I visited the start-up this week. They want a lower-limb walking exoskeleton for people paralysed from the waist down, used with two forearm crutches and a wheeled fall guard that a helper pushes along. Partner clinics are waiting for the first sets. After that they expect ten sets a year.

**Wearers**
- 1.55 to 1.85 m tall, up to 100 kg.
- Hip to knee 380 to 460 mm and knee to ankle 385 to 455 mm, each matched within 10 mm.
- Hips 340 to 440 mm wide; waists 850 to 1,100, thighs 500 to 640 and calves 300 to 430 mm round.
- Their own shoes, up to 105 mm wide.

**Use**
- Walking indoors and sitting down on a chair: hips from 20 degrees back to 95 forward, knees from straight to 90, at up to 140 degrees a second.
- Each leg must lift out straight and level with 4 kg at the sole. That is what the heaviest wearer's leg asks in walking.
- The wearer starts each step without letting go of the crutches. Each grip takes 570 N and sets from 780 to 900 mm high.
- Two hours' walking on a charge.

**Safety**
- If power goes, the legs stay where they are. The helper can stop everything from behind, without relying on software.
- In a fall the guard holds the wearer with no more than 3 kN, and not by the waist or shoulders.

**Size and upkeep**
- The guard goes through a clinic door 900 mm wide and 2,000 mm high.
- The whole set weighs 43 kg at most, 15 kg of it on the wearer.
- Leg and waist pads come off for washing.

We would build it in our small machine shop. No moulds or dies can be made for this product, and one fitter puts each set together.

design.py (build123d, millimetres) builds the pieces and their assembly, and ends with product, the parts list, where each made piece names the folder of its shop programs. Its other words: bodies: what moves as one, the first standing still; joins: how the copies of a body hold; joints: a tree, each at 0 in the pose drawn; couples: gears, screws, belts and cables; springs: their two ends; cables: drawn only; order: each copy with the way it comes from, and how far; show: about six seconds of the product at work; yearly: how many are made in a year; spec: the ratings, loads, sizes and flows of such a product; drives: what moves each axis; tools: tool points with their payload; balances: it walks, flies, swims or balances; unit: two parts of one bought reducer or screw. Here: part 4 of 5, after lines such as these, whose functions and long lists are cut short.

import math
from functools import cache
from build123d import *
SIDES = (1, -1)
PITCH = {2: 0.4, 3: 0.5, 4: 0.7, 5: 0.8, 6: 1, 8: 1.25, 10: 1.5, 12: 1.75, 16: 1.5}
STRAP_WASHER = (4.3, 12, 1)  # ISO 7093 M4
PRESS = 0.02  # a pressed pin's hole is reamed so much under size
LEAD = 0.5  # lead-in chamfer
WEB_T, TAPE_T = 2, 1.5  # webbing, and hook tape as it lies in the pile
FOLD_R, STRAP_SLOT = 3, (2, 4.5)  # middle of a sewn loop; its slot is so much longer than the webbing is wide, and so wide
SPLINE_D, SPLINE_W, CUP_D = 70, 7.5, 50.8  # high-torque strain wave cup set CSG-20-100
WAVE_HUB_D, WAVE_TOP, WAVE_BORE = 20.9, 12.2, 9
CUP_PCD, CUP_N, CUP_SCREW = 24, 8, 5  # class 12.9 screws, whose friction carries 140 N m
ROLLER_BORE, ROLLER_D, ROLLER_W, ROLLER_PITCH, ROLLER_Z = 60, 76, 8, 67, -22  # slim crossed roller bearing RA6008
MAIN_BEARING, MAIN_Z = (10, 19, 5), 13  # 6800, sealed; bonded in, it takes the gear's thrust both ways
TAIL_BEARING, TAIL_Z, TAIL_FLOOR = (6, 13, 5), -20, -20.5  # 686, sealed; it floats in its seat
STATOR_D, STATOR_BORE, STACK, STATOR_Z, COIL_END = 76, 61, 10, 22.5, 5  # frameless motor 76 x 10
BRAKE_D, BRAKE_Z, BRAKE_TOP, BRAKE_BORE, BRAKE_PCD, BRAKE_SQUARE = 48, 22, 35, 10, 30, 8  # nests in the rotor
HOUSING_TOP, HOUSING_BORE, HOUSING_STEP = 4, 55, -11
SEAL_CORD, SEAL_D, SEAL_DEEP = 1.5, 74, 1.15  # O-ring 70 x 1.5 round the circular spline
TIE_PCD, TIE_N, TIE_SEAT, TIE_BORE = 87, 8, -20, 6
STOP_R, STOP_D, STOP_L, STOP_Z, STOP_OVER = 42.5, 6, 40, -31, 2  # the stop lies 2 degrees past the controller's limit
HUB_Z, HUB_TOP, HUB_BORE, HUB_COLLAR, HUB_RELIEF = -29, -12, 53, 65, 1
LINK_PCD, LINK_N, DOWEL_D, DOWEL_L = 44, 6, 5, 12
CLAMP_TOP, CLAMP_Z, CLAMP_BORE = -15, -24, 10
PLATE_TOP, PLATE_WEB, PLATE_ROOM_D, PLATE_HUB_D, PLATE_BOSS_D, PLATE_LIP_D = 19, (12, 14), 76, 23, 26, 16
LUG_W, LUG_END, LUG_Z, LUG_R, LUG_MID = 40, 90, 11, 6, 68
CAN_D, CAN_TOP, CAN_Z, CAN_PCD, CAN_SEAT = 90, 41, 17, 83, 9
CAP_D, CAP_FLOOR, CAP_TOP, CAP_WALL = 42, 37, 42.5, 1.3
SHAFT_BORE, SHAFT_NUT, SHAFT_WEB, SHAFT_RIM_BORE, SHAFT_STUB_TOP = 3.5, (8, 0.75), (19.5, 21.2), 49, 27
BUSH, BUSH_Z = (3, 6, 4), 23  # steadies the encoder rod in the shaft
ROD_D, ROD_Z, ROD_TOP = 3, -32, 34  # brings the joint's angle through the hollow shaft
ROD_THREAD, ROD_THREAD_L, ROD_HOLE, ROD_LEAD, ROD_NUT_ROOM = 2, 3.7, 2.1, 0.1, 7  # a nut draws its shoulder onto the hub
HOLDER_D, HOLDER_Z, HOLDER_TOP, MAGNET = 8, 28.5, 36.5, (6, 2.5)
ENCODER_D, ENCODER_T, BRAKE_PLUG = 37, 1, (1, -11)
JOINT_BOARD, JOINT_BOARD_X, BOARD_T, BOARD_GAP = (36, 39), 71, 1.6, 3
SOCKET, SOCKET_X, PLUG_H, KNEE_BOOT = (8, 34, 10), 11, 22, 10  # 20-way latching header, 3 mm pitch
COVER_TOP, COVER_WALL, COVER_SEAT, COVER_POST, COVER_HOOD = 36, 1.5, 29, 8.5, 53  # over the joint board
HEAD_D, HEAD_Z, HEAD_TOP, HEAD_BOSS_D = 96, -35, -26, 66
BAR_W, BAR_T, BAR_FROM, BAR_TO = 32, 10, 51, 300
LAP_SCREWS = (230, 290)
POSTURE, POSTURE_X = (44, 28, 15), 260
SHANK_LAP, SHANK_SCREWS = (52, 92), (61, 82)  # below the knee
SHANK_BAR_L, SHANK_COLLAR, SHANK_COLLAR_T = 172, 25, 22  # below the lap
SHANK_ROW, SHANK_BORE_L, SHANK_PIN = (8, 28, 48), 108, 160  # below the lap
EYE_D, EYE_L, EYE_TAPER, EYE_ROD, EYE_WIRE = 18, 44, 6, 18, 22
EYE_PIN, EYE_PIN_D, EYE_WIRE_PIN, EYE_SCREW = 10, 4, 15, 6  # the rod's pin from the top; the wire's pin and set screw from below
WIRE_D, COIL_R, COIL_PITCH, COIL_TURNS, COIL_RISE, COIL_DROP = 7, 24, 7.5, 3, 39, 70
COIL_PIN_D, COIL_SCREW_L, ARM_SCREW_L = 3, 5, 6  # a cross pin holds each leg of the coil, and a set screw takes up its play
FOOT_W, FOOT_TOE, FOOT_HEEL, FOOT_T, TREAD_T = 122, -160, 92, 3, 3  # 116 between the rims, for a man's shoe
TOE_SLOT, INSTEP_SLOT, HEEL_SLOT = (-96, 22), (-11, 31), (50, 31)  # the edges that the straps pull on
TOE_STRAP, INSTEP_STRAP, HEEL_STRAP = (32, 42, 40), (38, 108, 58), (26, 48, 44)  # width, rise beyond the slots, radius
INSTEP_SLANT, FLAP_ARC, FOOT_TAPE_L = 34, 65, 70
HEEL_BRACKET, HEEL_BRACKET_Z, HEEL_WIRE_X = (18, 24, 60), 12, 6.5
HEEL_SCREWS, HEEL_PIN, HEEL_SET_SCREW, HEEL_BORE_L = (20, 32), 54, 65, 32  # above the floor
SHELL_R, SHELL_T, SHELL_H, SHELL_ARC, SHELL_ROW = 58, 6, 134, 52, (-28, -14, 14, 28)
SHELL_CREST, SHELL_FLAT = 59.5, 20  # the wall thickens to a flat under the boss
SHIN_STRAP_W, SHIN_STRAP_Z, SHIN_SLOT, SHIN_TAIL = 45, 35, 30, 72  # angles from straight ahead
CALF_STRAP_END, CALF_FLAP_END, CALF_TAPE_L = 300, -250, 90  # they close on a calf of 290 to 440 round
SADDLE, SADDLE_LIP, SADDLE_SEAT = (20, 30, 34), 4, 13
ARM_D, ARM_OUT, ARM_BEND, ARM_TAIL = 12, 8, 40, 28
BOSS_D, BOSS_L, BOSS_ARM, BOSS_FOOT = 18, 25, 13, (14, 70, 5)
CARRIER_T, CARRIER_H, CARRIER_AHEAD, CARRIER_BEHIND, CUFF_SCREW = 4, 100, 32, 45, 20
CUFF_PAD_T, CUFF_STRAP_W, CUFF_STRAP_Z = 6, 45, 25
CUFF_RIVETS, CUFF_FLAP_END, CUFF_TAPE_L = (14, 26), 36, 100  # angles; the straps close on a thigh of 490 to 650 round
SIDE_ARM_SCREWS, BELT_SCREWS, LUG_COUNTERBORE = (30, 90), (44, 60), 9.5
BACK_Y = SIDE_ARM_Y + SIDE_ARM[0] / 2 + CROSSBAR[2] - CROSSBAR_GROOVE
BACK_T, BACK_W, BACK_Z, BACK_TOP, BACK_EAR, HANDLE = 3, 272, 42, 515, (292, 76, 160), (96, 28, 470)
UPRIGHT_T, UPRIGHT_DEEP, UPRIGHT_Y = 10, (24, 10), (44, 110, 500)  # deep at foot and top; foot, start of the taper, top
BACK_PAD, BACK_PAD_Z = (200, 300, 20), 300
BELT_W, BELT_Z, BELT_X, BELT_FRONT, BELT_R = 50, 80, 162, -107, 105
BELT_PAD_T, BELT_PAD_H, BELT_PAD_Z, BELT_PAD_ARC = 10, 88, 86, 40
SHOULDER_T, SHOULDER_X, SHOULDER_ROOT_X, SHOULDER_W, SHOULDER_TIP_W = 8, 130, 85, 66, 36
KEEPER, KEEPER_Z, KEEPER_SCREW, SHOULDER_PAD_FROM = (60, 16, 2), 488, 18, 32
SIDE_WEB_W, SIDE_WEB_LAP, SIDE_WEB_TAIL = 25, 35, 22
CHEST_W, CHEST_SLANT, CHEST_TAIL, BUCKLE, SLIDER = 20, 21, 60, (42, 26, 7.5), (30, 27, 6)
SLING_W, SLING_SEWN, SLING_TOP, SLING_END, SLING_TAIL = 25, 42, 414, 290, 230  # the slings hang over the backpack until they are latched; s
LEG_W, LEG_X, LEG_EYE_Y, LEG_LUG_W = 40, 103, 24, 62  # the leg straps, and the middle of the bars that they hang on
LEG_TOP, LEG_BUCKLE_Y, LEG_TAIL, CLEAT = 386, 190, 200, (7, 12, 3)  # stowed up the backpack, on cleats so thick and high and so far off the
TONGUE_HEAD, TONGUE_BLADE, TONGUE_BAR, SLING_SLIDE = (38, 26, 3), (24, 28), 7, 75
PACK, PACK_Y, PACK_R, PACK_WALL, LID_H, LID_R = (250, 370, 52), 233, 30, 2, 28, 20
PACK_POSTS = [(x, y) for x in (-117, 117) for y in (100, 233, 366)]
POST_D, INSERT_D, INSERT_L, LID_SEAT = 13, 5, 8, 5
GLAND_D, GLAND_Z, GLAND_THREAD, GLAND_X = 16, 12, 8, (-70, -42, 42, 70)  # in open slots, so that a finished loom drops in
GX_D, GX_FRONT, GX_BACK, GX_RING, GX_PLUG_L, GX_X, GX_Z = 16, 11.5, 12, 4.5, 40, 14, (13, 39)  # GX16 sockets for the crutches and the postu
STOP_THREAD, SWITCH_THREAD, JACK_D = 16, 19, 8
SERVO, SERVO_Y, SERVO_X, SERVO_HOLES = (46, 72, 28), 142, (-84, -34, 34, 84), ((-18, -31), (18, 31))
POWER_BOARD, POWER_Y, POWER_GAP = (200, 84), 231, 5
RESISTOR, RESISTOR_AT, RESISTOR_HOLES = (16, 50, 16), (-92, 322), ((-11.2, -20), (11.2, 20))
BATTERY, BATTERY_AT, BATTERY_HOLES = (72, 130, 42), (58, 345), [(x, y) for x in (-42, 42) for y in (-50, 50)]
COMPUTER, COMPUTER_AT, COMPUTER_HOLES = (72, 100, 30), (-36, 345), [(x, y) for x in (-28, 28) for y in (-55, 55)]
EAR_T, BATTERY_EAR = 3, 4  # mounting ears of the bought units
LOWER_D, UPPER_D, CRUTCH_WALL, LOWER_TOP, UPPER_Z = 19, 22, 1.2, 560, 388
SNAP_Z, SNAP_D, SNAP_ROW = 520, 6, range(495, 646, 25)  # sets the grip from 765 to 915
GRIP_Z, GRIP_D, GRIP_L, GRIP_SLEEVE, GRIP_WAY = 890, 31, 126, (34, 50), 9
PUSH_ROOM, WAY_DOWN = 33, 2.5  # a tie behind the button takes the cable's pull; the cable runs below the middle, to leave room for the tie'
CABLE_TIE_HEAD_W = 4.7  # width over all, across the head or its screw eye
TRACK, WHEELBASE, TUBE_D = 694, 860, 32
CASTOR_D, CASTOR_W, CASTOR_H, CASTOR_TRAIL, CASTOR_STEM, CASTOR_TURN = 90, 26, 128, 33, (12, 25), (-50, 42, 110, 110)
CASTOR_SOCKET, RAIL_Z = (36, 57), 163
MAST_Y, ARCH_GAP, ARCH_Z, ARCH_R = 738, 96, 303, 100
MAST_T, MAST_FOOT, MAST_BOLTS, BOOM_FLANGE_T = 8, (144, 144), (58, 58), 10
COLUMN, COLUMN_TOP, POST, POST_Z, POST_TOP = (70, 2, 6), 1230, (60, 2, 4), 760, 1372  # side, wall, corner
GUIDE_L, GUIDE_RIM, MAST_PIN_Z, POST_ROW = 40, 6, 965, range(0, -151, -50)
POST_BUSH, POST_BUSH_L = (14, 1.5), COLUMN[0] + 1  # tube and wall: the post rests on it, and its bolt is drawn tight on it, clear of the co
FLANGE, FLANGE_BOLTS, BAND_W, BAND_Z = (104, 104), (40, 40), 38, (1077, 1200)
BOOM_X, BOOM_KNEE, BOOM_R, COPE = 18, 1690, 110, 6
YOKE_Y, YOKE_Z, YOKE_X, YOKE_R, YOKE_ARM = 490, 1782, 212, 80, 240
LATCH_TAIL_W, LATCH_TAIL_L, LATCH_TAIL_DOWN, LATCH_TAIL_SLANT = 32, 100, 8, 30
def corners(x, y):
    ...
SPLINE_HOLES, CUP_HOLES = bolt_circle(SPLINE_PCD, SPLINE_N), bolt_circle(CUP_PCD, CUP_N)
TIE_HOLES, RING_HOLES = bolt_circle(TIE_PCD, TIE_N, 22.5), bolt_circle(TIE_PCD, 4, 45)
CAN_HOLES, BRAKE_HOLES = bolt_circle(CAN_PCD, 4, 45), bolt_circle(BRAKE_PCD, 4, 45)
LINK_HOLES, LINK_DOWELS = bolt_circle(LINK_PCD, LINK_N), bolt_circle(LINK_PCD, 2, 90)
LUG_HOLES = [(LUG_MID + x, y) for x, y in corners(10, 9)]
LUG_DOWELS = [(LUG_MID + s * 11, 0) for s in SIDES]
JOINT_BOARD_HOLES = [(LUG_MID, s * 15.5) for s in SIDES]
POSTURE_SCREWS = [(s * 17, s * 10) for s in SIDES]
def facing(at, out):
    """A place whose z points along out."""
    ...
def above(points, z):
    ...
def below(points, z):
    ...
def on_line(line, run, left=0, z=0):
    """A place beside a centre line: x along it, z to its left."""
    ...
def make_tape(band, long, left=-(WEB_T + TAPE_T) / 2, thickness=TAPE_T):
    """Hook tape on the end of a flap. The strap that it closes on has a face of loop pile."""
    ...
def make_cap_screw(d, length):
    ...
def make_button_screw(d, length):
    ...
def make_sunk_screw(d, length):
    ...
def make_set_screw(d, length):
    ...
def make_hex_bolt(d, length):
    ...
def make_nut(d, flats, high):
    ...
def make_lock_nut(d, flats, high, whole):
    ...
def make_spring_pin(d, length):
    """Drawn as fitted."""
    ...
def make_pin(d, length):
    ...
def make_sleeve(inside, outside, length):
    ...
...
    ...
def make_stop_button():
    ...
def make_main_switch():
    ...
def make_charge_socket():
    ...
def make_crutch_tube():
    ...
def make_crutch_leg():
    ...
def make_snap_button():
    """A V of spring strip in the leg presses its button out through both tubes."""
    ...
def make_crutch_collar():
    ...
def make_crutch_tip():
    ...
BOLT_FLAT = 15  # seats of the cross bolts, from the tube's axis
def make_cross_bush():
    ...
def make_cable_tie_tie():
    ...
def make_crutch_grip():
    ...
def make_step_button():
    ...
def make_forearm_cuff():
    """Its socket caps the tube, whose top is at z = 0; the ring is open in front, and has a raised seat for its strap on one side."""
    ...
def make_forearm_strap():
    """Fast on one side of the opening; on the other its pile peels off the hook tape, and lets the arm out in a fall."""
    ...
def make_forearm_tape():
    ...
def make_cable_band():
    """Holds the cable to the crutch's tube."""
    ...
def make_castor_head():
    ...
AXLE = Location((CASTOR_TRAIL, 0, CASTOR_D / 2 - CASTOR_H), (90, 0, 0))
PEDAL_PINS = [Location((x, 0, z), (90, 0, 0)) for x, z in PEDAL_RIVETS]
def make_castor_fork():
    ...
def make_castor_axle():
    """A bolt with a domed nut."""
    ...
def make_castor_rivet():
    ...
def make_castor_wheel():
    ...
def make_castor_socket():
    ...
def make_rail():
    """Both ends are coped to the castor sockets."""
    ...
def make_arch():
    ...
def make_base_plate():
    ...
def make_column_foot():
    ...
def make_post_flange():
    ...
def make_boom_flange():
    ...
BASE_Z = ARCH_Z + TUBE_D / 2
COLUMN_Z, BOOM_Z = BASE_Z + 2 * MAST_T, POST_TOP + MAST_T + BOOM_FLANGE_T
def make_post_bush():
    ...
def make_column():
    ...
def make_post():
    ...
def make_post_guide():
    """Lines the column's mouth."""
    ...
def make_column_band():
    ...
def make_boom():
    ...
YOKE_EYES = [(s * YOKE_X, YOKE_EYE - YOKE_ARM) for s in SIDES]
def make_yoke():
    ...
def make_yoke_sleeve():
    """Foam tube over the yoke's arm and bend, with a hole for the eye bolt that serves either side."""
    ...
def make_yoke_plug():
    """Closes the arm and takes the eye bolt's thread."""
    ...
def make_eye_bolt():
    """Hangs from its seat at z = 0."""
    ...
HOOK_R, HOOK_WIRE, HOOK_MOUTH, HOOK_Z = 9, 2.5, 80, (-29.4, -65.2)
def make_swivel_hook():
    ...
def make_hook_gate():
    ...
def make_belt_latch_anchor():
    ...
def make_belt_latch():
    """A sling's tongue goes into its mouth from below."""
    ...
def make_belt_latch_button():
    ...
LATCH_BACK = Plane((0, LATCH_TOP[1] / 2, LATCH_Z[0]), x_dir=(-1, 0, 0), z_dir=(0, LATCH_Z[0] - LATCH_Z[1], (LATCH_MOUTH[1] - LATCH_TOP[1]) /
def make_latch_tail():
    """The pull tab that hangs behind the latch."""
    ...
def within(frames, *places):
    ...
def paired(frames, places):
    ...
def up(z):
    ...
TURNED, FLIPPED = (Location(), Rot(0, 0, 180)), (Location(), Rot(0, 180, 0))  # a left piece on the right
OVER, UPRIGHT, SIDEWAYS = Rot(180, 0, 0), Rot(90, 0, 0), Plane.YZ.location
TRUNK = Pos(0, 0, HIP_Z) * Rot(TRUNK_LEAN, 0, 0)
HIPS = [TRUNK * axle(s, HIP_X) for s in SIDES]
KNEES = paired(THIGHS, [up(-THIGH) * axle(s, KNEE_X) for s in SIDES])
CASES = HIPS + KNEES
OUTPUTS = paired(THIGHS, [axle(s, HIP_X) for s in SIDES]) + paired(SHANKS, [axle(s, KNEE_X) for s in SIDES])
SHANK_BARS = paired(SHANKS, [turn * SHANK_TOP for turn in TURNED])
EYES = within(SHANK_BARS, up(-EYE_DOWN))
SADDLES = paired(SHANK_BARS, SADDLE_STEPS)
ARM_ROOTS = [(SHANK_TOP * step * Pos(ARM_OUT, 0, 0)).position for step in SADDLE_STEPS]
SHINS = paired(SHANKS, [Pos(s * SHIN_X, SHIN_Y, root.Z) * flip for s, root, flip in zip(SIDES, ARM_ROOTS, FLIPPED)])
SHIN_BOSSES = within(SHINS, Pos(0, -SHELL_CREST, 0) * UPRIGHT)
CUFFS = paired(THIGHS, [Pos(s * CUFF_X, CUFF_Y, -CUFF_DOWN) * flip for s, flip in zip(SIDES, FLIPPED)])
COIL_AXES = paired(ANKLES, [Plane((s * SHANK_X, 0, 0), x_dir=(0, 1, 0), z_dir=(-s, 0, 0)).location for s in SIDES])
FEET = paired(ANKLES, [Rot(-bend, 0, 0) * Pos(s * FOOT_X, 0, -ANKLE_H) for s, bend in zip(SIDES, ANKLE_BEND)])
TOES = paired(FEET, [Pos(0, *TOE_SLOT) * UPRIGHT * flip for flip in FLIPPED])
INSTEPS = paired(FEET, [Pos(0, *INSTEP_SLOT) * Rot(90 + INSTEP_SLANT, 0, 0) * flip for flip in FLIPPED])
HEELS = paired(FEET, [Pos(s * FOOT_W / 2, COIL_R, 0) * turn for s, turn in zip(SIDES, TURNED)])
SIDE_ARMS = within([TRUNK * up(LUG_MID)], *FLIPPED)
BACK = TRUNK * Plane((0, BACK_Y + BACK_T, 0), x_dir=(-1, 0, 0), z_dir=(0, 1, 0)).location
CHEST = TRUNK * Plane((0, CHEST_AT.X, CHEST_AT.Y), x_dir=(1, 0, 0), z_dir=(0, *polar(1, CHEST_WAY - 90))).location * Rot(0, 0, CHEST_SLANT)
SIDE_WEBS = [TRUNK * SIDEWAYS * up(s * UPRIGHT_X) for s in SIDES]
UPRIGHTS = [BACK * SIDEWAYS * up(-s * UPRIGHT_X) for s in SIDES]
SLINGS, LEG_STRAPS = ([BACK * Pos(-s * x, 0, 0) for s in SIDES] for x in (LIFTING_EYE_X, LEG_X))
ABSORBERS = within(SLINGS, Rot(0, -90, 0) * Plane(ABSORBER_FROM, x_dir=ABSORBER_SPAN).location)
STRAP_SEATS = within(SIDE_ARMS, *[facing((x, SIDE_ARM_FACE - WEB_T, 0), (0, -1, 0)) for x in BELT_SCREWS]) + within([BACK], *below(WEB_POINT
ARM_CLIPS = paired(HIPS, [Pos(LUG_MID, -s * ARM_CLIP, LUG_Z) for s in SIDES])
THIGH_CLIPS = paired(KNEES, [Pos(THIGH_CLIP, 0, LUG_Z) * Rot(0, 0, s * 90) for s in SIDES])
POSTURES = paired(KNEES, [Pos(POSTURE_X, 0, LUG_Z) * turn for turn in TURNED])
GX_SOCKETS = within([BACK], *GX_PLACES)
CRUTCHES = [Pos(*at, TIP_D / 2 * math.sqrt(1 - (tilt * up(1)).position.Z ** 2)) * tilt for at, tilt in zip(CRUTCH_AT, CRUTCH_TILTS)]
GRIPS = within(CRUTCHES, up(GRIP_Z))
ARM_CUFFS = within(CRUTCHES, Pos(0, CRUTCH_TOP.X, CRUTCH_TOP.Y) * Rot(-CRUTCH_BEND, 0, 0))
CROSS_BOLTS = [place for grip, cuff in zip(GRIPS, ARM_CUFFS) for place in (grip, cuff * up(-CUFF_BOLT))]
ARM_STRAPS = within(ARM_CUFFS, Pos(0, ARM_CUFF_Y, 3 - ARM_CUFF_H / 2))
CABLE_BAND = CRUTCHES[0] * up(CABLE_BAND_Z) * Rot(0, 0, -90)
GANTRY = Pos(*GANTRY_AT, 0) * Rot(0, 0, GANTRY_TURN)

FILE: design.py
CASTORS = [GANTRY * Pos(s * TRACK / 2, y, CASTOR_H) for y in (0, WHEELBASE) for s in SIDES]
FORKS = paired(CASTORS, [Rot(0, 0, turn) for turn in CASTOR_TURN])
MAST = GANTRY * Pos(0, MAST_Y, 0)
YOKE = GANTRY * Pos(0, YOKE_Y, YOKE_Z)
HANGERS = within([YOKE], *above(YOKE_EYES, -TUBE_D / 2))
BEHIND_WALL = up(-PACK_WALL) * OVER
SOCKET_AT = Pos(JOINT_BOARD_X + SOCKET_X, 0, JOINT_BOARD_TOP)

PLACES = {
    "Hip bearing ring": HIPS,
    "Knee bearing ring": KNEES,
    "Gear housing": CASES,
    "Motor plate": CASES,
    "Motor can": CASES,
    "Encoder cap": CASES,
    "Output hub": OUTPUTS,
    "Cup clamp": OUTPUTS,
    "Rotor shaft": CASES,
    "Shaft shim": within(CASES, up(WAVE_TOP)),
    "Encoder rod": OUTPUTS,
    "Encoder rod nut": within(OUTPUTS, up(HUB_Z) * OVER),
    "Magnet holder": OUTPUTS,
    "Encoder magnet": within(OUTPUTS, up(HOLDER_TOP - MAGNET[1])),
    "Encoder board": within(CASES, up(CAP_FLOOR)),
    "Joint board": within(CASES, Pos(JOINT_BOARD_X, 0, PLATE_TOP + BOARD_GAP)),
    "Circular spline": CASES,
    "Flexspline": OUTPUTS,
    "Wave generator": CASES,
    "Output bearing outer ring": within(CASES, up(ROLLER_Z)),
    "Output bearing inner ring": within(OUTPUTS, up(ROLLER_Z)),
    "Main bearing outer ring": within(CASES, up(MAIN_Z)),
    "Main bearing inner ring": within(CASES, up(MAIN_Z)),
    "Tail bearing outer ring": within(OUTPUTS, up(TAIL_Z)),
    "Tail bearing inner ring": within(CASES, up(TAIL_Z)),
    "Motor stator": within(CASES, up(STATOR_Z)),
    "Motor windings": within(CASES, up(STATOR_Z)),
    "Motor Hall board": within(CASES, up(STATOR_Z)),
    "Motor rotor": within(CASES, up(ROTOR_Z)),
    "Brake body": CASES,
    "Brake disc": CASES,
    "Gear seal": within(CASES, up(HOUSING_TOP - SEAL_DEEP / 2)),
    "Rod bush": within(CASES, up(BUSH_Z)),
    "Shaft key": CASES,
    "Shaft nut": within(CASES, OVER),
    "Stop pin": within(CASES, Pos(STOP_R, 0, STOP_Z)),
    "Tie screw": within(CASES, *below(TIE_HOLES, TIE_SEAT)),

    "Ring screw": within(CASES, *below(RING_HOLES, TIE_SEAT)),
    "Spline screw": within(CASES, *above(SPLINE_HOLES, SPLINE_W)),
    "Cup screw": within(OUTPUTS, *above(CUP_HOLES, CLAMP_TOP)),
    "Can screw": within(CASES, *below(CAN_HOLES, CAN_SEAT)),
    "Brake screw": within(CASES, *above(BRAKE_HOLES[::2], CAP_FLOOR + ENCODER_T)),
    "Encoder cap screw": within(CASES, *above(BRAKE_HOLES[1::2], CAP_SEAT)),
    "Joint board spacer": within(CASES, *above(JOINT_BOARD_HOLES, PLATE_TOP)),
    "Joint cover": CASES,
    "Joint board screw": within(CASES, *above(JOINT_BOARD_HOLES, COVER_SEAT)),
    "Loom socket": within(CASES, SOCKET_AT),
    "Hip loom plug": within(HIPS, SOCKET_AT),
    "Knee loom plug": within(KNEES, SOCKET_AT),
    "Arm clip": ARM_CLIPS,
    "Arm clip screw": within(ARM_CLIPS, up(CLIP_TOP)),
    "Thigh clip": THIGH_CLIPS,
    "Thigh clip screw": within(THIGH_CLIPS, up(CLIP_TOP)),
    "Link screw": within(OUTPUTS, *below(LINK_HOLES, HEAD_Z)),
    "Link dowel": within(OUTPUTS, *above(LINK_DOWELS, HEAD_Z + LEAD)),
    "Lug screw": within(CASES, *below(LUG_HOLES, LUG_Z - BAR_T)),
    "Lug dowel": within(CASES, *above(LUG_DOWELS, LUG_Z - BAR_T + 1)),
    "Left thigh head": OUTPUTS[:1],
    "Right thigh head": OUTPUTS[1:2],
    "Left shank head": OUTPUTS[2:3],
    "Right shank head": OUTPUTS[3:],
    "Thigh bar": KNEES,
    "Lap screw": within(KNEES, *[Pos(x, 0, LUG_Z) for x in LAP_SCREWS]),
    "Posture sensor": POSTURES,
    "Posture sensor screw": within(POSTURES, *above(POSTURE_SCREWS, POSTURE[2] - 5)),
    "Cuff carrier": CUFFS,
    "Cuff screw": within(CUFFS, *[on_line(CARRIER_LINE, run, CARRIER_T / 2, z) for run, z in CARRIER_SCREWS]),
    "Cuff rivet": within(CUFFS, *[on_line(CARRIER_LINE, run, CARRIER_T / 2 + WEB_T, z) for run, z in CARRIER_RIVETS]),
    "Thigh strap": within(CUFFS, up(CUFF_STRAP_Z), up(-CUFF_STRAP_Z)),
    "Thigh flap": within(CUFFS, up(CUFF_STRAP_Z), up(-CUFF_STRAP_Z)),
    "Thigh hook tape": within(CUFFS, up(CUFF_STRAP_Z), up(-CUFF_STRAP_Z)),
    "Thigh pad": CUFFS,
    "Shank bar": SHANK_BARS,
    "Shank screw": within(OUTPUTS[2:], *below([(-x, 0) for x in SHANK_SCREWS], HEAD_Z)),
    "Shank rod": within(SHANK_BARS, up(-ROD_DOWN)),
    "Shank length screw": within(SHANK_BARS, facing((SHANK_COLLAR_T / 2, 0, -SHANK_PIN), (1, 0, 0))),
    "Coil socket": EYES,
    "Coil socket pin": within(EYES, facing((-EYE_D / 2, 0, EYE_L - EYE_PIN), (1, 0, 0))),
    "Upper coil pin": within(EYES, facing((-EYE_D / 2, 0, EYE_WIRE_PIN), (1, 0, 0))),
    "Upper coil screw": within(EYES, facing((WIRE_D / 2 + COIL_SCREW_L, 0, EYE_SCREW), (1, 0, 0))),
    "Left ankle coil": COIL_AXES[:1],
    "Right ankle coil": COIL_AXES[1:],
    "Shin saddle": SADDLES,
    "Saddle screw": within(SADDLES, *[facing((SADDLE_SEAT, 0, z), (1, 0, 0)) for z in SADDLE_SCREWS]),
    "Saddle set screw": within(SADDLES, *[facing((ARM_OUT + ARM_D / 2 + ARM_SCREW_L, y, 0), (1, 0, 0)) for y in SADDLE_SET_SCREWS]),
    "Shin arm": paired(SHANKS, [Pos(s * root.X, 0, root.Z) * flip for s, root, flip in zip(SIDES, ARM_ROOTS, FLIPPED)]),
    "Shin boss": SHIN_BOSSES,
    "Shin backing plate": within(SHIN_BOSSES, up(SHELL_R - SHELL_T - SHELL_CREST)),
    "Shin boss screw": within(SHIN_BOSSES, *above(BOSS_HOLES, BOSS_FOOT[2])),
    "Shin boss set screw": within(SHIN_BOSSES, up(BOSS_ARM + ARM_D / 2 + ARM_SCREW_L)),
    "Shin shell": SHINS,
    "Shin pad": SHINS,
    "Calf strap": within(SHINS, up(SHIN_STRAP_Z), up(-SHIN_STRAP_Z)),
    "Calf flap": within(SHINS, up(SHIN_STRAP_Z), up(-SHIN_STRAP_Z)),
    "Calf hook tape": within(SHINS, up(SHIN_STRAP_Z), up(-SHIN_STRAP_Z)),
    "Foot plate": FEET,
    "Tread": FEET,
    "Heel bracket": HEELS,
    "Heel screw": within(HEELS, *[facing((-FOOT_T, 0, z), (-1, 0, 0)) for z in HEEL_SCREWS]),
    "Lower coil pin": within(HEELS, facing((0, 0, HEEL_PIN), (1, 0, 0))),
    "Lower coil screw": within(HEELS, facing((HEEL_WIRE_X + WIRE_D / 2 + COIL_SCREW_L, 0, HEEL_SET_SCREW), (1, 0, 0))),
    "Toe strap": TOES,
    "Toe flap": TOES,
    "Toe hook tape": TOES,
    "Instep strap": INSTEPS,
    "Instep flap": INSTEPS,
    "Instep hook tape": INSTEPS,
    "Heel strap": within(FEET, Pos(0, *HEEL_SLOT)),
    "Side arm": SIDE_ARMS,
    "Side arm screw": within(SIDE_ARMS, *[facing((x, SIDE_ARM_FACE, 0), (0, -1, 0)) for x in SIDE_ARM_SCREWS]),
    "Crossbar": [TRUNK * Pos(0, BACK_Y, LUG_MID) * UPRIGHT],
    "Back plate": [BACK],
    "Back screw": within([BACK], *above(BACK_HOLES, 0)),
    "Upright": UPRIGHTS,
    "Upright bolt": within([BACK], *above(UPRIGHT_FEET, UPRIGHT_DEEP[0])),
    "Upright screw": within([BACK], *below(UPRIGHT_POINTS, -BACK_T)),
    "Back pad": [BACK * Pos(0, BACK_PAD_Z, -BACK_T) * OVER],
    "Belt tongue": [TRUNK * up(BELT_Z)],
    "Belt hook tape": [TRUNK * up(BELT_Z)],
    "Belt end": [TRUNK * up(BELT_Z) * FLIPPED[1]],
    "Belt end hook tape": [TRUNK * up(BELT_Z) * FLIPPED[1]],
    "Belt pad": [TRUNK * up(BELT_PAD_Z)],
    "Belt loop": [TRUNK * Pos(0, BELT_FRONT - FOLD_R, BELT_Z)],
    "Strap washer": STRAP_SEATS,
    "Belt screw": within(STRAP_SEATS[:4], up(STRAP_WASHER[2])),
    "Left shoulder strap": [TRUNK * SIDEWAYS],
    "Right shoulder strap": [TRUNK * SIDEWAYS],
    "Left shoulder pad": [TRUNK * SIDEWAYS],
    "Right shoulder pad": [TRUNK * SIDEWAYS],
    "Shoulder webbing": [TRUNK * SIDEWAYS * up(s * SHOULDER_X) for s in SIDES],
    "Strap keeper": within([BACK], *below([(-s * SHOULDER_ROOT_X, KEEPER_Z) for s in SIDES], -BACK_T - WEB_T)),
    "Keeper screw": within([BACK], *below(KEEPER_SCREWS, -BACK_T - WEB_T - KEEPER[2])),
    "Side webbing": SIDE_WEBS,
    "Webbing screw": within(STRAP_SEATS[4:], up(STRAP_WASHER[2])),
    "Ladder lock": within(SIDE_WEBS, on_line(SIDE_WEB_LINE, SIDE_WEB_LAP + SLIDER[0] / 2) * OVER),
    "Chest strap": within([CHEST], *[turn * Pos(BUCKLE[0] / 2 - 8, 0, -WEB_T / 2) for turn in TURNED]),
    "Chest tail": [CHEST * Pos(BUCKLE[0] / 2 + CHEST_W, CHEST_W / 4, WEB_T / 2) * Rot(0, 0, -90 - CHEST_SLANT)],
    "Chest slide": within([CHEST], *[turn * Pos(CHEST_HALF, 0, 0) for turn in TURNED]),
    "Chest buckle": [CHEST],
    "Leg strap": within(LEG_STRAPS, Rot(0, -90, 0)),
    "Leg buckle": within(LEG_STRAPS, Pos(0, LEG_BUCKLE_Y, LEG_OUT) * Rot(0, 0, 90)),
    "Absorber strap": ABSORBERS,
    "Absorber pack": ABSORBERS,
    "Sling": within(SLINGS, Rot(0, -90, 0)),
    "Sling slide": within(SLINGS, Pos(0, SLING_END + SLING_SLIDE, SLING_OUT) * Rot(0, 0, 90)),
    "Latch tongue": within(SLINGS, Pos(0, SLING_END, SLING_OUT - FOLD_R - TONGUE_HEAD[2] / 2)),
    "Pack base": [BACK],
    "Pack lid": [BACK * up(PACK[2])],
    "Pack insert": within([BACK], *below(PACK_POSTS, 0), *above(PACK_POSTS, PACK[2])),
    "Pack screw": within([BACK], *below(PACK_POSTS, -BACK_T)),
    "Lid screw": within([BACK], *above(PACK_POSTS, PACK[2] + LID_SEAT)),
    "Cable gland": within([BACK], *GLAND_PLACES),
    "Cable gland nut": within([BACK], *[place * BEHIND_WALL for place in GLAND_PLACES]),
    "Cable socket": GX_SOCKETS,
    "Cable socket nut": within(GX_SOCKETS, up(PACK_WALL)),
    "Cable plug": GX_SOCKETS,
    "Stop button": [BACK * STOP_PLACE],
    "Stop button nut": [BACK * STOP_PLACE * BEHIND_WALL],
    "Main switch": [BACK * SWITCH_PLACE],
    "Main switch nut": [BACK * SWITCH_PLACE * BEHIND_WALL],
    "Charge socket": [BACK * JACK_PLACE],
    "Charge socket nut": [BACK * JACK_PLACE * BEHIND_WALL],
    "Servo drive": [BACK * Pos(x, SERVO_Y, 0) for x in SERVO_X],
    "Computer": [BACK * Pos(*COMPUTER_AT, 0)],
    "Braking resistor": [BACK * Pos(*RESISTOR_AT, 0)],
    "Unit screw": within([BACK], *above(SERVO_SCREWS + COMPUTER_SCREWS + RESISTOR_SCREWS, EAR_T)),
    "Battery": [BACK * Pos(*BATTERY_AT, 0)],
    "Battery screw": within([BACK], *above(BATTERY_SCREWS, BATTERY_EAR)),
    "Power board": [BACK * Pos(0, POWER_Y, POWER_GAP)],
    "Power board spacer": within([BACK], *above(POWER_SCREWS, 0)),
    "Power board screw": within([BACK], *above(POWER_SCREWS, POWER_GAP + BOARD_T)),
    "Crutch tube": within(CRUTCHES, SIDEWAYS),
    "Crutch leg": CRUTCHES,
    "Snap button": within(CRUTCHES, up(SNAP_Z)),
    "Crutch collar": within(CRUTCHES, up(UPPER_Z)),
    "Crutch tip": CRUTCHES,
    "Crutch grip": GRIPS,
    "Step button": within(GRIPS, facing((0, -GRIP_L, 0), (0, -1, 0))),
    "Forearm cuff": ARM_CUFFS,
    "Forearm strap": ARM_STRAPS,
    "Forearm hook tape": ARM_STRAPS,
    "Cable band": [CABLE_BAND],
    "Cable tie": within(GRIPS, Pos(0, PUSH_ROOM - GRIP_L - CABLE_TIE_HEAD_W / 2, -WAY_DOWN) * Rot(0, 135, 0)),
    "Cross bush": within(CROSS_BOLTS, facing((-BOLT_FLAT, 0, 0), (1, 0, 0))),
    "Crutch bolt": within(CROSS_BOLTS, facing((BOLT_FLAT, 0, 0), (1, 0, 0))),
    "Crutch nut": within(CROSS_BOLTS, facing((-BOLT_FLAT, 0, 0), (-1, 0, 0))),
    "Castor head": CASTORS,
    "Castor fork": FORKS,
    "Castor wheel": FORKS,
    "Castor axle": within(FORKS, AXLE),
    "Castor rivet": within(FORKS, *PEDAL_PINS),
    "Castor socket": CASTORS,
    "Rail": [GANTRY * Pos(s * TRACK / 2, 0, RAIL_Z) for s in SIDES],
    "Arch": [MAST * Pos(0, s * ARCH_GAP / 2, 0) * UPRIGHT for s in SIDES],
    "Base plate": [MAST * up(BASE_Z)],
    "Column foot": [MAST * up(BASE_Z + MAST_T)],
    "Column": [MAST],
    "Column band": [MAST * up(z) for z in BAND_Z],
    "Post guide": [MAST * up(COLUMN_TOP)],
    "Post": [MAST],
    "Post bush": [MAST * facing((0, POST_BUSH_L / 2, MAST_PIN_Z), (0, -1, 0))],
    "Post bolt": [MAST * facing((0, -POST_BUSH_L / 2, MAST_PIN_Z), (0, -1, 0))],
    "Post nut": [MAST * facing((0, POST_BUSH_L / 2, MAST_PIN_Z), (0, 1, 0))],
    "Post flange": [MAST * up(POST_TOP)],
    "Boom flange": [MAST * up(POST_TOP + MAST_T)],
    "Mast bolt": within([MAST], *above(corners(*MAST_BOLTS), COLUMN_Z)),
    "Flange bolt": within([MAST], *above(corners(*FLANGE_BOLTS), BOOM_Z)),
    "Boom": [GANTRY * SIDEWAYS * up(s * BOOM_X) for s in SIDES],
    "Yoke": [YOKE],
    "Yoke sleeve": within([YOKE], *FLIPPED),
    "Yoke plug": [YOKE * Pos(s * YOKE_X, -YOKE_ARM, 0) * UPRIGHT for s in SIDES],
    "Eye bolt": HANGERS,
    "Swivel hook": HANGERS,
    "Hook gate": within(HANGERS, *[up(z) for z in HOOK_Z]),
    "Latch anchor": HANGERS,
    "Latch": HANGERS,
    "Latch button": HANGERS,
    "Latch tail": paired(HANGERS, [LATCH_BACK * Pos(0, -LATCH_TAIL_DOWN) * Rot(0, 0, s * LATCH_TAIL_SLANT) * Rot(0, -90, 0) for s in SIDES]),
}


def copies(piece, name):
    return [place * piece for place in PLACES[name]]


if __name__ == "__main__":
    assembly = Compound(children=[
        *copies(make_bearing_ring(), "Hip bearing ring"),  # Hip bearing ring
        *copies(make_bearing_ring(), "Knee bearing ring"),  # Knee bearing ring
        *copies(make_gear_housing(), "Gear housing"),  # Gear housing
        *copies(make_motor_plate(), "Motor plate"),  # Motor plate
        *copies(make_motor_can(), "Motor can"),  # Motor can
        *copies(make_encoder_cap(), "Encoder cap"),  # Encoder cap
        *copies(make_output_hub(), "Output hub"),  # Output hub
        *copies(make_cup_clamp(), "Cup clamp"),  # Cup clamp
        *copies(make_rotor_shaft(), "Rotor shaft"),  # Rotor shaft
        *copies(make_shaft_shim(), "Shaft shim"),  # Shaft shim
        *copies(make_encoder_rod(), "Encoder rod"),  # Encoder rod
        *copies(make_nut(ROD_THREAD, 4, 1.6), "Encoder rod nut"),  # Encoder rod nut
        *copies(make_magnet_holder(), "Magnet holder"),  # Magnet holder
        *copies(make_sleeve(0, *MAGNET), "Encoder magnet"),  # Encoder magnet
        *copies(make_encoder_board(), "Encoder board"),  # Encoder board
        *copies(make_joint_board(), "Joint board"),  # Joint board
        *copies(make_circular_spline(), "Circular spline"),  # Circular spline
        *copies(make_flexspline(), "Flexspline"),  # Flexspline
        *copies(make_wave_generator(), "Wave generator"),  # Wave generator
        *copies(make_roller_ring(outer=True), "Output bearing outer ring"),  # Output bearing outer ring
        *copies(make_roller_ring(outer=False), "Output bearing inner ring"),  # Output bearing inner ring
        *copies(make_ball_bearing_ring(MAIN_BEARING, outer=True), "Main bearing outer ring"),  # Main bearing outer ring
        *copies(make_ball_bearing_ring(MAIN_BEARING, outer=False), "Main bearing inner ring"),  # Main bearing inner ring
        *copies(make_ball_bearing_ring(TAIL_BEARING, outer=True), "Tail bearing outer ring"),  # Tail bearing outer ring
        *copies(make_ball_bearing_ring(TAIL_BEARING, outer=False), "Tail bearing inner ring"),  # Tail bearing inner ring
        *copies(make_stator(), "Motor stator"),  # Motor stator
        *copies(make_windings(), "Motor windings"),  # Motor windings
        *copies(make_hall_board(), "Motor Hall board"),  # Motor Hall board
        *copies(make_rotor(), "Motor rotor"),  # Motor rotor
        *copies(make_brake_body(), "Brake body"),  # Brake body
        *copies(make_brake_disc(), "Brake disc"),  # Brake disc
        *copies(make_gear_seal(), "Gear seal"),  # Gear seal
        *copies(make_sleeve(BUSH[0] + 0.03, BUSH[1] + PRESS, BUSH[2]), "Rod bush"),  # Rod bush
        *copies(make_key(), "Shaft key"),  # Shaft key
        *copies(make_nut(SHAFT_NUT[0], 13, 4), "Shaft nut"),  # Shaft nut
        *copies(make_pin(STOP_D, STOP_L), "Stop pin"),  # Stop pin
        *copies(make_cap_screw(3, 30), "Tie screw"),  # Tie screw
        *copies(make_cap_screw(3, 16), "Ring screw"),  # Ring screw
        *copies(make_cap_screw(3, 16), "Spline screw"),  # Spline screw
        *copies(make_cap_screw(CUP_SCREW, 12), "Cup screw"),  # Cup screw
        *copies(make_cap_screw(3, 16), "Can screw"),  # Can screw
        *copies(make_cap_screw(2, 8), "Brake screw"),  # Brake screw
        *copies(make_cap_screw(2, 10), "Encoder cap screw"),  # Encoder cap screw
        *copies(make_sleeve(3.2, 6, BOARD_GAP), "Joint board spacer"),  # Joint board spacer
        *copies(make_joint_cover(), "Joint cover"),  # Joint cover
        *copies(make_button_screw(3, 16), "Joint board screw"),  # Joint board screw
        *copies(make_loom_socket(), "Loom socket"),  # Loom socket
        *copies(make_hip_loom_plug(), "Hip loom plug"),  # Hip loom plug
        *copies(make_knee_loom_plug(), "Knee loom plug"),  # Knee loom plug
        *copies(make_loom_clip(), "Arm clip"),  # Arm clip
        *copies(make_button_screw(4, 10), "Arm clip screw"),  # Arm clip screw
        *copies(make_loom_clip(), "Thigh clip"),  # Thigh clip
        *copies(make_button_screw(4, 10), "Thigh clip screw"),  # Thigh clip screw
        *copies(make_sunk_screw(4, 12), "Link screw"),  # Link screw
        *copies(make_pin(DOWEL_D, DOWEL_L), "Link dowel"),  # Link dowel
        *copies(make_cap_screw(5, 18), "Lug screw"),  # Lug screw
        *copies(make_pin(DOWEL_D, 16), "Lug dowel"),  # Lug dowel
        *copies(make_left_thigh_head(), "Left thigh head"),  # Left thigh head
        *copies(make_right_thigh_head(), "Right thigh head"),  # Right thigh head
        *copies(make_left_shank_head(), "Left shank head"),  # Left shank head
        *copies(make_right_shank_head(), "Right shank head"),  # Right shank head
        *copies(make_thigh_bar(), "Thigh bar"),  # Thigh bar
        *copies(make_sunk_screw(5, 18), "Lap screw"),  # Lap screw
        *copies(make_posture_sensor(), "Posture sensor"),  # Posture sensor
        *copies(make_cap_screw(3, 16), "Posture sensor screw"),  # Posture sensor screw
        *copies(make_cuff_carrier(), "Cuff carrier"),  # Cuff carrier
        *copies(make_button_screw(5, 12), "Cuff screw"),  # Cuff screw
        *copies(make_rivet(CARRIER_T + WEB_T), "Cuff rivet"),  # Cuff rivet
        *copies(make_thigh_strap(), "Thigh strap"),  # Thigh strap
        *copies(make_thigh_flap(), "Thigh flap"),  # Thigh flap
        *copies(make_tape(THIGH_FLAP_BAND, CUFF_TAPE_L), "Thigh hook tape"),  # Thigh hook tape
        *copies(make_thigh_pad(), "Thigh pad"),  # Thigh pad
        *copies(make_shank_bar(), "Shank bar"),  # Shank bar
        *copies(make_sunk_screw(6, 18), "Shank screw"),  # Shank screw
        *copies(make_shank_rod(), "Shank rod"),  # Shank rod
        *copies(make_cap_screw(4, 22), "Shank length screw"),  # Shank length screw
        *copies(make_coil_socket(), "Coil socket"),  # Coil socket
        *copies(make_spring_pin(EYE_PIN_D, EYE_D), "Coil socket pin"),  # Coil socket pin
        *copies(make_spring_pin(COIL_PIN_D, EYE_D), "Upper coil pin"),  # Upper coil pin
        *copies(make_set_screw(4, COIL_SCREW_L), "Upper coil screw"),  # Upper coil screw
        *copies(make_left_ankle_coil(), "Left ankle coil"),  # Left ankle coil
        *copies(make_right_ankle_coil(), "Right ankle coil"),  # Right ankle coil
        *copies(make_shin_saddle(), "Shin saddle"),  # Shin saddle
        *copies(make_cap_screw(5, 25), "Saddle screw"),  # Saddle screw
        *copies(make_set_screw(5, ARM_SCREW_L), "Saddle set screw"),  # Saddle set screw
        *copies(make_shin_arm(), "Shin arm"),  # Shin arm
        *copies(make_shin_boss(), "Shin boss"),  # Shin boss
        *copies(make_shin_backing_plate(), "Shin backing plate"),  # Shin backing plate
        *copies(make_button_screw(4, 12), "Shin boss screw"),  # Shin boss screw
        *copies(make_set_screw(5, ARM_SCREW_L), "Shin boss set screw"),  # Shin boss set screw
        *copies(make_shin_shell(), "Shin shell"),  # Shin shell
        *copies(make_shin_pad(), "Shin pad"),  # Shin pad
        *copies(make_calf_strap(), "Calf strap"),  # Calf strap
        *copies(make_calf_flap(), "Calf flap"),  # Calf flap
        *copies(make_tape(CALF_FLAP_BAND, CALF_TAPE_L), "Calf hook tape"),  # Calf hook tape
        *copies(make_foot_plate(), "Foot plate"),  # Foot plate
        *copies(make_tread(), "Tread"),  # Tread
        *copies(make_heel_bracket(), "Heel bracket"),  # Heel bracket
        *copies(make_button_screw(5, 16), "Heel screw"),  # Heel screw
        *copies(make_spring_pin(COIL_PIN_D, HEEL_BRACKET[0]), "Lower coil pin"),  # Lower coil pin
        *copies(make_set_screw(4, COIL_SCREW_L), "Lower coil screw"),  # Lower coil screw
        *copies(make_toe_strap(), "Toe strap"),  # Toe strap
        *copies(make_toe_flap(), "Toe flap"),  # Toe flap
        *copies(make_tape(TOE_FLAP_BAND, FOOT_TAPE_L), "Toe hook tape"),  # Toe hook tape
        *copies(make_instep_strap(), "Instep strap"),  # Instep strap
        *copies(make_instep_flap(), "Instep flap"),  # Instep flap

        *copies(make_tape(INSTEP_FLAP_BAND, FOOT_TAPE_L), "Instep hook tape"),  # Instep hook tape
        *copies(make_heel_strap(), "Heel strap"),  # Heel strap
        *copies(make_side_arm(), "Side arm"),  # Side arm
        *copies(make_sunk_screw(6, 25), "Side arm screw"),  # Side arm screw
        *copies(make_crossbar(), "Crossbar"),  # Crossbar
        *copies(make_back_plate(), "Back plate"),  # Back plate
        *copies(make_button_screw(6, 12), "Back screw"),  # Back screw
        *copies(make_upright(), "Upright"),  # Upright
        *copies(make_cap_screw(5, 35), "Upright bolt"),  # Upright bolt
        *copies(make_button_screw(4, 12), "Upright screw"),  # Upright screw
        *copies(make_back_pad(), "Back pad"),  # Back pad
        *copies(make_belt_tongue(), "Belt tongue"),  # Belt tongue
        *copies(make_belt_tape(BELT_TONGUE_BAND), "Belt hook tape"),  # Belt hook tape
        *copies(make_belt_end(), "Belt end"),  # Belt end
        *copies(make_belt_tape(BELT_END_BAND), "Belt end hook tape"),  # Belt end hook tape
        *copies(make_belt_pad(), "Belt pad"),  # Belt pad
        *copies(make_belt_loop(), "Belt loop"),  # Belt loop
        *copies(make_sleeve(*STRAP_WASHER), "Strap washer"),  # Strap washer
        *copies(make_button_screw(4, 12), "Belt screw"),  # Belt screw
        *copies(make_left_shoulder_strap(), "Left shoulder strap"),  # Left shoulder strap
        *copies(make_right_shoulder_strap(), "Right shoulder strap"),  # Right shoulder strap
        *copies(make_left_shoulder_pad(), "Left shoulder pad"),  # Left shoulder pad
        *copies(make_right_shoulder_pad(), "Right shoulder pad"),  # Right shoulder pad
        *copies(make_shoulder_webbing(), "Shoulder webbing"),  # Shoulder webbing
        *copies(make_strap_keeper(), "Strap keeper"),  # Strap keeper
        *copies(make_button_screw(4, 8), "Keeper screw"),  # Keeper screw
        *copies(make_side_webbing(), "Side webbing"),  # Side webbing
        *copies(make_button_screw(4, 12), "Webbing screw"),  # Webbing screw
        *copies(make_ladder_lock(SIDE_WEB_W), "Ladder lock"),  # Ladder lock
        *copies(make_chest_strap(), "Chest strap"),  # Chest strap
        *copies(make_chest_tail(), "Chest tail"),  # Chest tail
        *copies(make_ladder_lock(CHEST_W), "Chest slide"),  # Chest slide
        *copies(make_chest_buckle(), "Chest buckle"),  # Chest buckle
        *copies(make_leg_strap(), "Leg strap"),  # Leg strap
        *copies(make_ladder_lock(LEG_W, 2 * FOLD_R), "Leg buckle"),  # Leg buckle
        *copies(make_absorber_strap(), "Absorber strap"),  # Absorber strap
        *copies(make_absorber_pack(), "Absorber pack"),  # Absorber pack
        *copies(make_sling(), "Sling"),  # Sling
        *copies(make_ladder_lock(SLING_W, 2 * FOLD_R), "Sling slide"),  # Sling slide
        *copies(make_belt_latch_tongue(), "Latch tongue"),  # Latch tongue
        *copies(make_pack_base(), "Pack base"),  # Pack base
        *copies(make_pack_lid(), "Pack lid"),  # Pack lid
        *copies(make_insert(), "Pack insert"),  # Pack insert
        *copies(make_button_screw(4, 10), "Pack screw"),  # Pack screw
        *copies(make_cap_screw(4, 12), "Lid screw"),  # Lid screw
        *copies(make_gland(), "Cable gland"),  # Cable gland
        *copies(make_nut(GLAND_D, 20, 5), "Cable gland nut"),  # Cable gland nut
        *copies(make_gx_socket(), "Cable socket"),  # Cable socket
        *copies(make_nut(GX_D, 18, 2), "Cable socket nut"),  # Cable socket nut
        *copies(make_gx_plug(), "Cable plug"),  # Cable plug
        *copies(make_stop_button(), "Stop button"),  # Stop button
        *copies(make_nut(STOP_THREAD, 19, 4), "Stop button nut"),  # Stop button nut
        *copies(make_main_switch(), "Main switch"),  # Main switch
        *copies(make_nut(SWITCH_THREAD, 22, 3), "Main switch nut"),  # Main switch nut
        *copies(make_charge_socket(), "Charge socket"),  # Charge socket
        *copies(make_nut(JACK_D, 11, 2), "Charge socket nut"),  # Charge socket nut
        *copies(make_servo_drive(), "Servo drive"),  # Servo drive
        *copies(make_computer(), "Computer"),  # Computer
        *copies(make_braking_resistor(), "Braking resistor"),  # Braking resistor
        *copies(make_button_screw(3, 6), "Unit screw"),  # Unit screw
        *copies(make_battery(), "Battery"),  # Battery
        *copies(make_button_screw(4, 8), "Battery screw"),  # Battery screw
        *copies(make_power_board(), "Power board"),  # Power board
        *copies(make_sleeve(3.2, 6, POWER_GAP), "Power board spacer"),  # Power board spacer
        *copies(make_button_screw(3, 10), "Power board screw"),  # Power board screw
        *copies(make_crutch_tube(), "Crutch tube"),  # Crutch tube
        *copies(make_crutch_leg(), "Crutch leg"),  # Crutch leg
        *copies(make_snap_button(), "Snap button"),  # Snap button
        *copies(make_crutch_collar(), "Crutch collar"),  # Crutch collar
        *copies(make_crutch_tip(), "Crutch tip"),  # Crutch tip
        *copies(make_crutch_grip(), "Crutch grip"),  # Crutch grip
        *copies(make_step_button(), "Step button"),  # Step button
        *copies(make_forearm_cuff(), "Forearm cuff"),  # Forearm cuff
        *copies(make_forearm_strap(), "Forearm strap"),  # Forearm strap
        *copies(make_forearm_tape(), "Forearm hook tape"),  # Forearm hook tape
        *copies(make_cable_band(), "Cable band"),  # Cable band
        *copies(make_cable_tie_tie(), "Cable tie"),  # Cable tie
        *copies(make_cross_bush(), "Cross bush"),  # Cross bush
        *copies(make_button_screw(4, 35), "Crutch bolt"),  # Crutch bolt
        *copies(make_lock_nut(4, 7, 3.2, 5), "Crutch nut"),  # Crutch nut
        *copies(make_castor_head(), "Castor head"),  # Castor head
        *copies(make_castor_fork(), "Castor fork"),  # Castor fork
        *copies(make_castor_wheel(), "Castor wheel"),  # Castor wheel
        *copies(make_castor_axle(), "Castor axle"),  # Castor axle
        *copies(make_castor_rivet(), "Castor rivet"),  # Castor rivet
        *copies(make_castor_socket(), "Castor socket"),  # Castor socket
        *copies(make_rail(), "Rail"),  # Rail
        *copies(make_arch(), "Arch"),  # Arch
        *copies(make_base_plate(), "Base plate"),  # Base plate
        *copies(make_column_foot(), "Column foot"),  # Column foot
        *copies(make_column(), "Column"),  # Column
        *copies(make_column_band(), "Column band"),  # Column band
        *copies(make_post_guide(), "Post guide"),  # Post guide
        *copies(make_post(), "Post"),  # Post
        *copies(make_post_bush(), "Post bush"),  # Post bush
        *copies(make_hex_bolt(10, 80), "Post bolt"),  # Post bolt
        *copies(make_nut(10, 16, 8.4), "Post nut"),  # Post nut
        *copies(make_post_flange(), "Post flange"),  # Post flange
        *copies(make_boom_flange(), "Boom flange"),  # Boom flange
        *copies(make_hex_bolt(8, 16), "Mast bolt"),  # Mast bolt
        *copies(make_hex_bolt(8, 20), "Flange bolt"),  # Flange bolt
        *copies(make_boom(), "Boom"),  # Boom
        *copies(make_yoke(), "Yoke"),  # Yoke
        *copies(make_yoke_sleeve(), "Yoke sleeve"),  # Yoke sleeve
        *copies(make_yoke_plug(), "Yoke plug"),  # Yoke plug
        *copies(make_eye_bolt(), "Eye bolt"),  # Eye bolt
        *copies(make_swivel_hook(), "Swivel hook"),  # Swivel hook
        *copies(make_hook_gate(), "Hook gate"),  # Hook gate
        *copies(make_belt_latch_anchor(), "Latch anchor"),  # Latch anchor
        *copies(make_belt_latch(), "Latch"),  # Latch
        *copies(make_belt_latch_button(), "Latch button"),  # Latch button
        *copies(make_latch_tail(), "Latch tail"),  # Latch tail
    ])


# ---- The product
def made(material, finish, folder=None, **more):
    return {"folder": folder, "material": material, "finish": finish, **more}


def bought(name, material=None, finish=None, grams=None, **more):
    return {"bought": name, **{k: v for k, v in (("material", material), ("finish", finish), ("grams", grams)) if v}, **more}


def hardened_pin(d, length):
    return bought(f"hardened dowel pin {d} m6 x {length}, steel, ISO 8734", "hardened steel, 60 HRC", "ground steel")


def spring_pin(d, length, kilonewtons):
    return bought(f"slotted spring pin ISO 8752 {d} x {length}, heavy duty, {kilonewtons} kN", "spring steel", "oiled spring steel", flexible=True)


def tape(kind, wide):
    return bought(f"{kind} tape, {wide} wide, nylon", "fabric", CLOTH)


def thread(male, d, pitch, start, end, at=(0, 0)):
    return {"male": male, "d": d, "pitch": pitch, "from": [*at, start], "to": [*at, end]}


AL7075, AL6061, STEEL, S355 = "aluminium 7075-T6", "aluminium 6061-T6", "mild steel S235", "structural steel S355"
BLACK, BRIGHT, WHITE, CLOTH = "#1f2023 anodised", "aluminium", "#e6e7df paint", "#1b1b1e fabric"
REDUCER = "strain wave reducer, high-torque cup component set CSG-20, 100 to 1, 52 N m at 2000 rpm, 64 N m mean load, 107 N m peak"
MOTOR = "frameless torque motor 76 x 10, bore 51, 0.8 N m, 2.4 N m peak, wound for 20 V, 12 A and 2400 rpm, Hall sensors"
ROLLER = "slim crossed roller bearing RA6008 60 x 76 x 8, sealed, split outer ring, 8.7 kN"
BRAKE = "slim spring-applied brake 1 N m, 24 V, 12 W to open and 3 W to hold, 48 x 13, square hub"
TEAR_WEB = "tear-web energy absorber with sewn loop and steel ring, opens at 1.2 kN over 300 mm, 10 kN when open"
CASTOR = "swivel castor 90 x 26 with brake, stem M12 x 25, 100 kg"
HOOK, LATCH = "double swivel snap hook 58 mm, 150 kg", "seat belt latch with eye and pull tab"
STOP_BUTTON = "panel emergency stop, thread M16 x 1, head 30, twist release, 2 NC, 30 V 3 A"
MAIN_SWITCH = "latching panel switch, thread M19 x 1, 36 V 10 A"
GLAND, JACK = "nylon cable gland with lock nut, M16 x 1.5, for 5 to 10 mm", "DC panel socket 5.5 x 2.1, thread M8 x 1, 30 V 3 A"
GX, P_CLIP = "round panel socket with nut, GX16 pattern, thread M16 x 1, 6 pins, 5 A", "black nylon loom clip for 8 mm, screwed on with M4"

PIECES = {
    "Hip bearing ring": made(AL7075, BRIGHT, "bearing_ring"),
    "Knee bearing ring": made(AL7075, BLACK, "bearing_ring"),
    "Gear housing": made(AL7075, BLACK),
    "Motor plate": made(AL7075, BLACK),
    "Motor can": made(AL6061, "polished aluminium"),
    "Encoder cap": made("PA12", "#b4b6b8 plastic"),
    "Output hub": made(AL7075, BRIGHT),
    "Cup clamp": made("steel C45", "steel"),
    "Rotor shaft": made("steel C45", "steel", threads=[thread(True, *SHAFT_NUT, THREAD_Z, THREAD_TOP - THREAD_RUNOUT)]),
    "Shaft shim": made("stainless steel 304", "stainless steel"),
    "Encoder rod": made("stainless steel 304", "stainless steel", threads=[thread(True, ROD_THREAD, PITCH[ROD_THREAD], ROD_Z, ROD_Z + ROD_THREAD_L)]),
    "Encoder rod nut": bought("ISO4032 M2"),
    "Magnet holder": made("brass C360", "brass"),
    "Encoder magnet": bought("diametric neodymium magnet 6 x 2.5", "neodymium", "nickel", 0.5),
    "Encoder board": made("FR4", "green"),
    "Joint board": made("FR4", "green"),
    "Circular spline": bought(REDUCER, "cast iron", "grey steel", 130),
    "Flexspline": bought(REDUCER, "alloy steel", "bright steel", 56),
    "Wave generator": bought(REDUCER, "bearing steel", "bright steel", 84),
    "Output bearing outer ring": bought(ROLLER, "bearing steel", "ground steel", 50),
    "Output bearing inner ring": bought(ROLLER, "bearing steel", "ground steel", 40),
    "Main bearing outer ring": bought("BEARING 6800"),
    "Main bearing inner ring": bought("BEARING 6800"),
    "Tail bearing outer ring": bought("BEARING 686"),
    "Tail bearing inner ring": bought("BEARING 686"),
    "Motor stator": bought(MOTOR, "laminated silicon steel", "steel", 114),
    "Motor windings": bought(MOTOR, "copper, potted", "copper", 66),
    "Motor Hall board": bought(MOTOR, "glass-epoxy board", "green", 3),
    "Motor rotor": bought(MOTOR, "steel ring with neodymium magnets", "nickel", 76),
    "Brake body": bought(BRAKE, STEEL, "zinc steel", 113, threads=[thread(False, 2, PITCH[2], BRAKE_TOP, BRAKE_TOP - 7, at) for at in BRAKE_HOLES]),
    "Brake disc": bought(BRAKE, "friction lining", "black", 7),
    "Gear seal": bought("O-ring 70 x 1.5 NBR", "rubber NBR", "black rubber"),
    "Rod bush": bought("sintered bronze bush 3 x 6 x 4", "sintered bronze SINT-A50, oil-soaked", "bronze", 0.56),
    "Shaft key": bought("parallel key DIN6885 A 3 x 3 x 8", "steel C45", "steel"),
    "Shaft nut": bought("ISO4035 M8x0.75"),
    "Stop pin": hardened_pin(STOP_D, STOP_L),
    "Tie screw": bought("ISO4762 M3x30"),
    "Ring screw": bought("ISO4762 M3x16"),
    "Spline screw": bought("ISO4762 M3x16"),
    "Cup screw": bought("ISO4762 M5x12"),
    "Can screw": bought("ISO4762 M3x16"),
    "Brake screw": bought("ISO4762 M2x8"),
    "Encoder cap screw": bought("ISO4762 M2x10"),
    "Joint board spacer": bought("round spacer M3 x 3, bore 3.2, outside 6, nylon", "PA6", "black plastic"),
    "Joint cover": made("PA12", "black plastic"),
    "Joint board screw": bought("ISO7380 M3x16"),
    "Loom socket": bought("Micro-Fit 3.0 header, 20 ways, upright, 8.5 A a pin", "PA6", "#e4e2d4 plastic", 3),
    "Hip loom plug": bought("Micro-Fit 3.0 plug, 20 ways, with side-entry hood", "PA6", "black plastic", 6),
    "Knee loom plug": bought("Micro-Fit 3.0 plug, 20 ways, with straight boot", "PA6", "black plastic", 6),
    "Arm clip": bought(P_CLIP, "pa66", "black plastic"),
    "Arm clip screw": bought("ISO7380 M4x10"),
    "Thigh clip": bought(P_CLIP, "pa66", "black plastic"),
    "Thigh clip screw": bought("ISO7380 M4x10"),
    "Link screw": bought("ISO10642 M4x12"),
    "Link dowel": hardened_pin(DOWEL_D, DOWEL_L),
    "Lug screw": bought("ISO4762 M5x18"),
    "Lug dowel": hardened_pin(DOWEL_D, 16),
    "Left thigh head": made(AL7075, BRIGHT),
    "Right thigh head": made(AL7075, BRIGHT),
    "Left shank head": made(AL7075, BLACK),
    "Right shank head": made(AL7075, BLACK),
    "Thigh bar": made(AL7075, BRIGHT),
    "Lap screw": bought("ISO10642 M5x18"),
    "Posture sensor": bought("inertial posture sensor in a case, CAN, 12 V 0.3 W", "aluminium", "#8e8c86 paint", 30),
    "Posture sensor screw": bought("ISO4762 M3x16"),
    "Cuff carrier": made(AL6061, BLACK),
    "Cuff screw": bought("ISO7380 M5x12"),
    "Cuff rivet": bought("solid strap rivet 4 x 10, flat head 12", "aluminium", "black paint", set=True),
    "Thigh strap": made("fabric", CLOTH),
    "Thigh flap": made("fabric", "#2c2d30 fabric"),
    "Thigh hook tape": tape("sew-on hook", CUFF_STRAP_W),
    "Thigh pad": made("foam", "#111113 foam"),
    "Shank bar": made(AL7075, BLACK),
    "Shank screw": bought("ISO10642 M6x18"),
    "Shank rod": made("alloy steel 42CrMo4", "blackened steel"),
    "Shank length screw": bought("ISO4762 M4x22"),
    "Coil socket": made("steel C45", "blackened steel"),
    "Coil socket pin": spring_pin(EYE_PIN_D, EYE_D, 11.24),
    "Upper coil pin": spring_pin(COIL_PIN_D, EYE_D, 6.32),
    "Upper coil screw": bought("ISO4026 M4x5"),
    "Left ankle coil": made("spring steel", "zinc steel"),
    "Right ankle coil": made("spring steel", "zinc steel"),
    "Shin saddle": made(AL7075, BLACK),
    "Saddle screw": bought("ISO4762 M5x25"),
    "Saddle set screw": bought("ISO4026 M5x6"),
    "Shin arm": made("alloy steel 42CrMo4", "blackened steel"),
    "Shin boss": made(AL7075, BRIGHT),
    "Shin backing plate": made("stainless steel 304", "stainless steel"),
    "Shin boss screw": bought("ISO7380 M4x12", finish="blackened steel"),
    "Shin boss set screw": bought("ISO4026 M5x6"),
    "Shin shell": made("PA12", "#ece6d0 plastic"),
    "Shin pad": made("foam", "#111113 foam"),
    "Calf strap": made("fabric", CLOTH),
    "Calf flap": made("fabric", CLOTH),
    "Calf hook tape": tape("sew-on hook", SHIN_STRAP_W),
    "Foot plate": made("aluminium 5052-H32", BLACK),
    "Tread": made("rubber", "black rubber"),
    "Heel bracket": made(AL7075, BLACK),
    "Heel screw": bought("ISO7380 M5x16"),
    "Lower coil pin": spring_pin(COIL_PIN_D, HEEL_BRACKET[0], 6.32),
    "Lower coil screw": bought("ISO4026 M4x5"),
    "Toe strap": made("fabric", CLOTH),
    "Toe flap": made("fabric", CLOTH),
    "Toe hook tape": tape("sew-on hook", TOE_STRAP[0]),
    "Instep strap": made("fabric", CLOTH),
    "Instep flap": made("fabric", CLOTH),
    "Instep hook tape": tape("sew-on hook", INSTEP_STRAP[0]),
    "Heel strap": made("fabric", CLOTH),
    "Side arm": made(AL6061, BLACK),
    "Side arm screw": bought("ISO10642 M6x25"),
    "Crossbar": made(AL7075, BLACK),
    "Back plate": made(AL7075, BLACK),
    "Back screw": bought("ISO7380 M6x12"),
    "Upright": made(AL7075, BLACK),
    "Upright bolt": bought("ISO4762 M5x35"),
    "Upright screw": bought("ISO7380 M4x12"),
    "Back pad": made("foam", "#26272a foam"),
    "Belt tongue": made("fabric", CLOTH),
    "Belt hook tape": tape("sew-on hook", BELT_W),
    "Belt end": made("fabric", CLOTH),
    "Belt end hook tape": tape("sew-on hook", BELT_W),
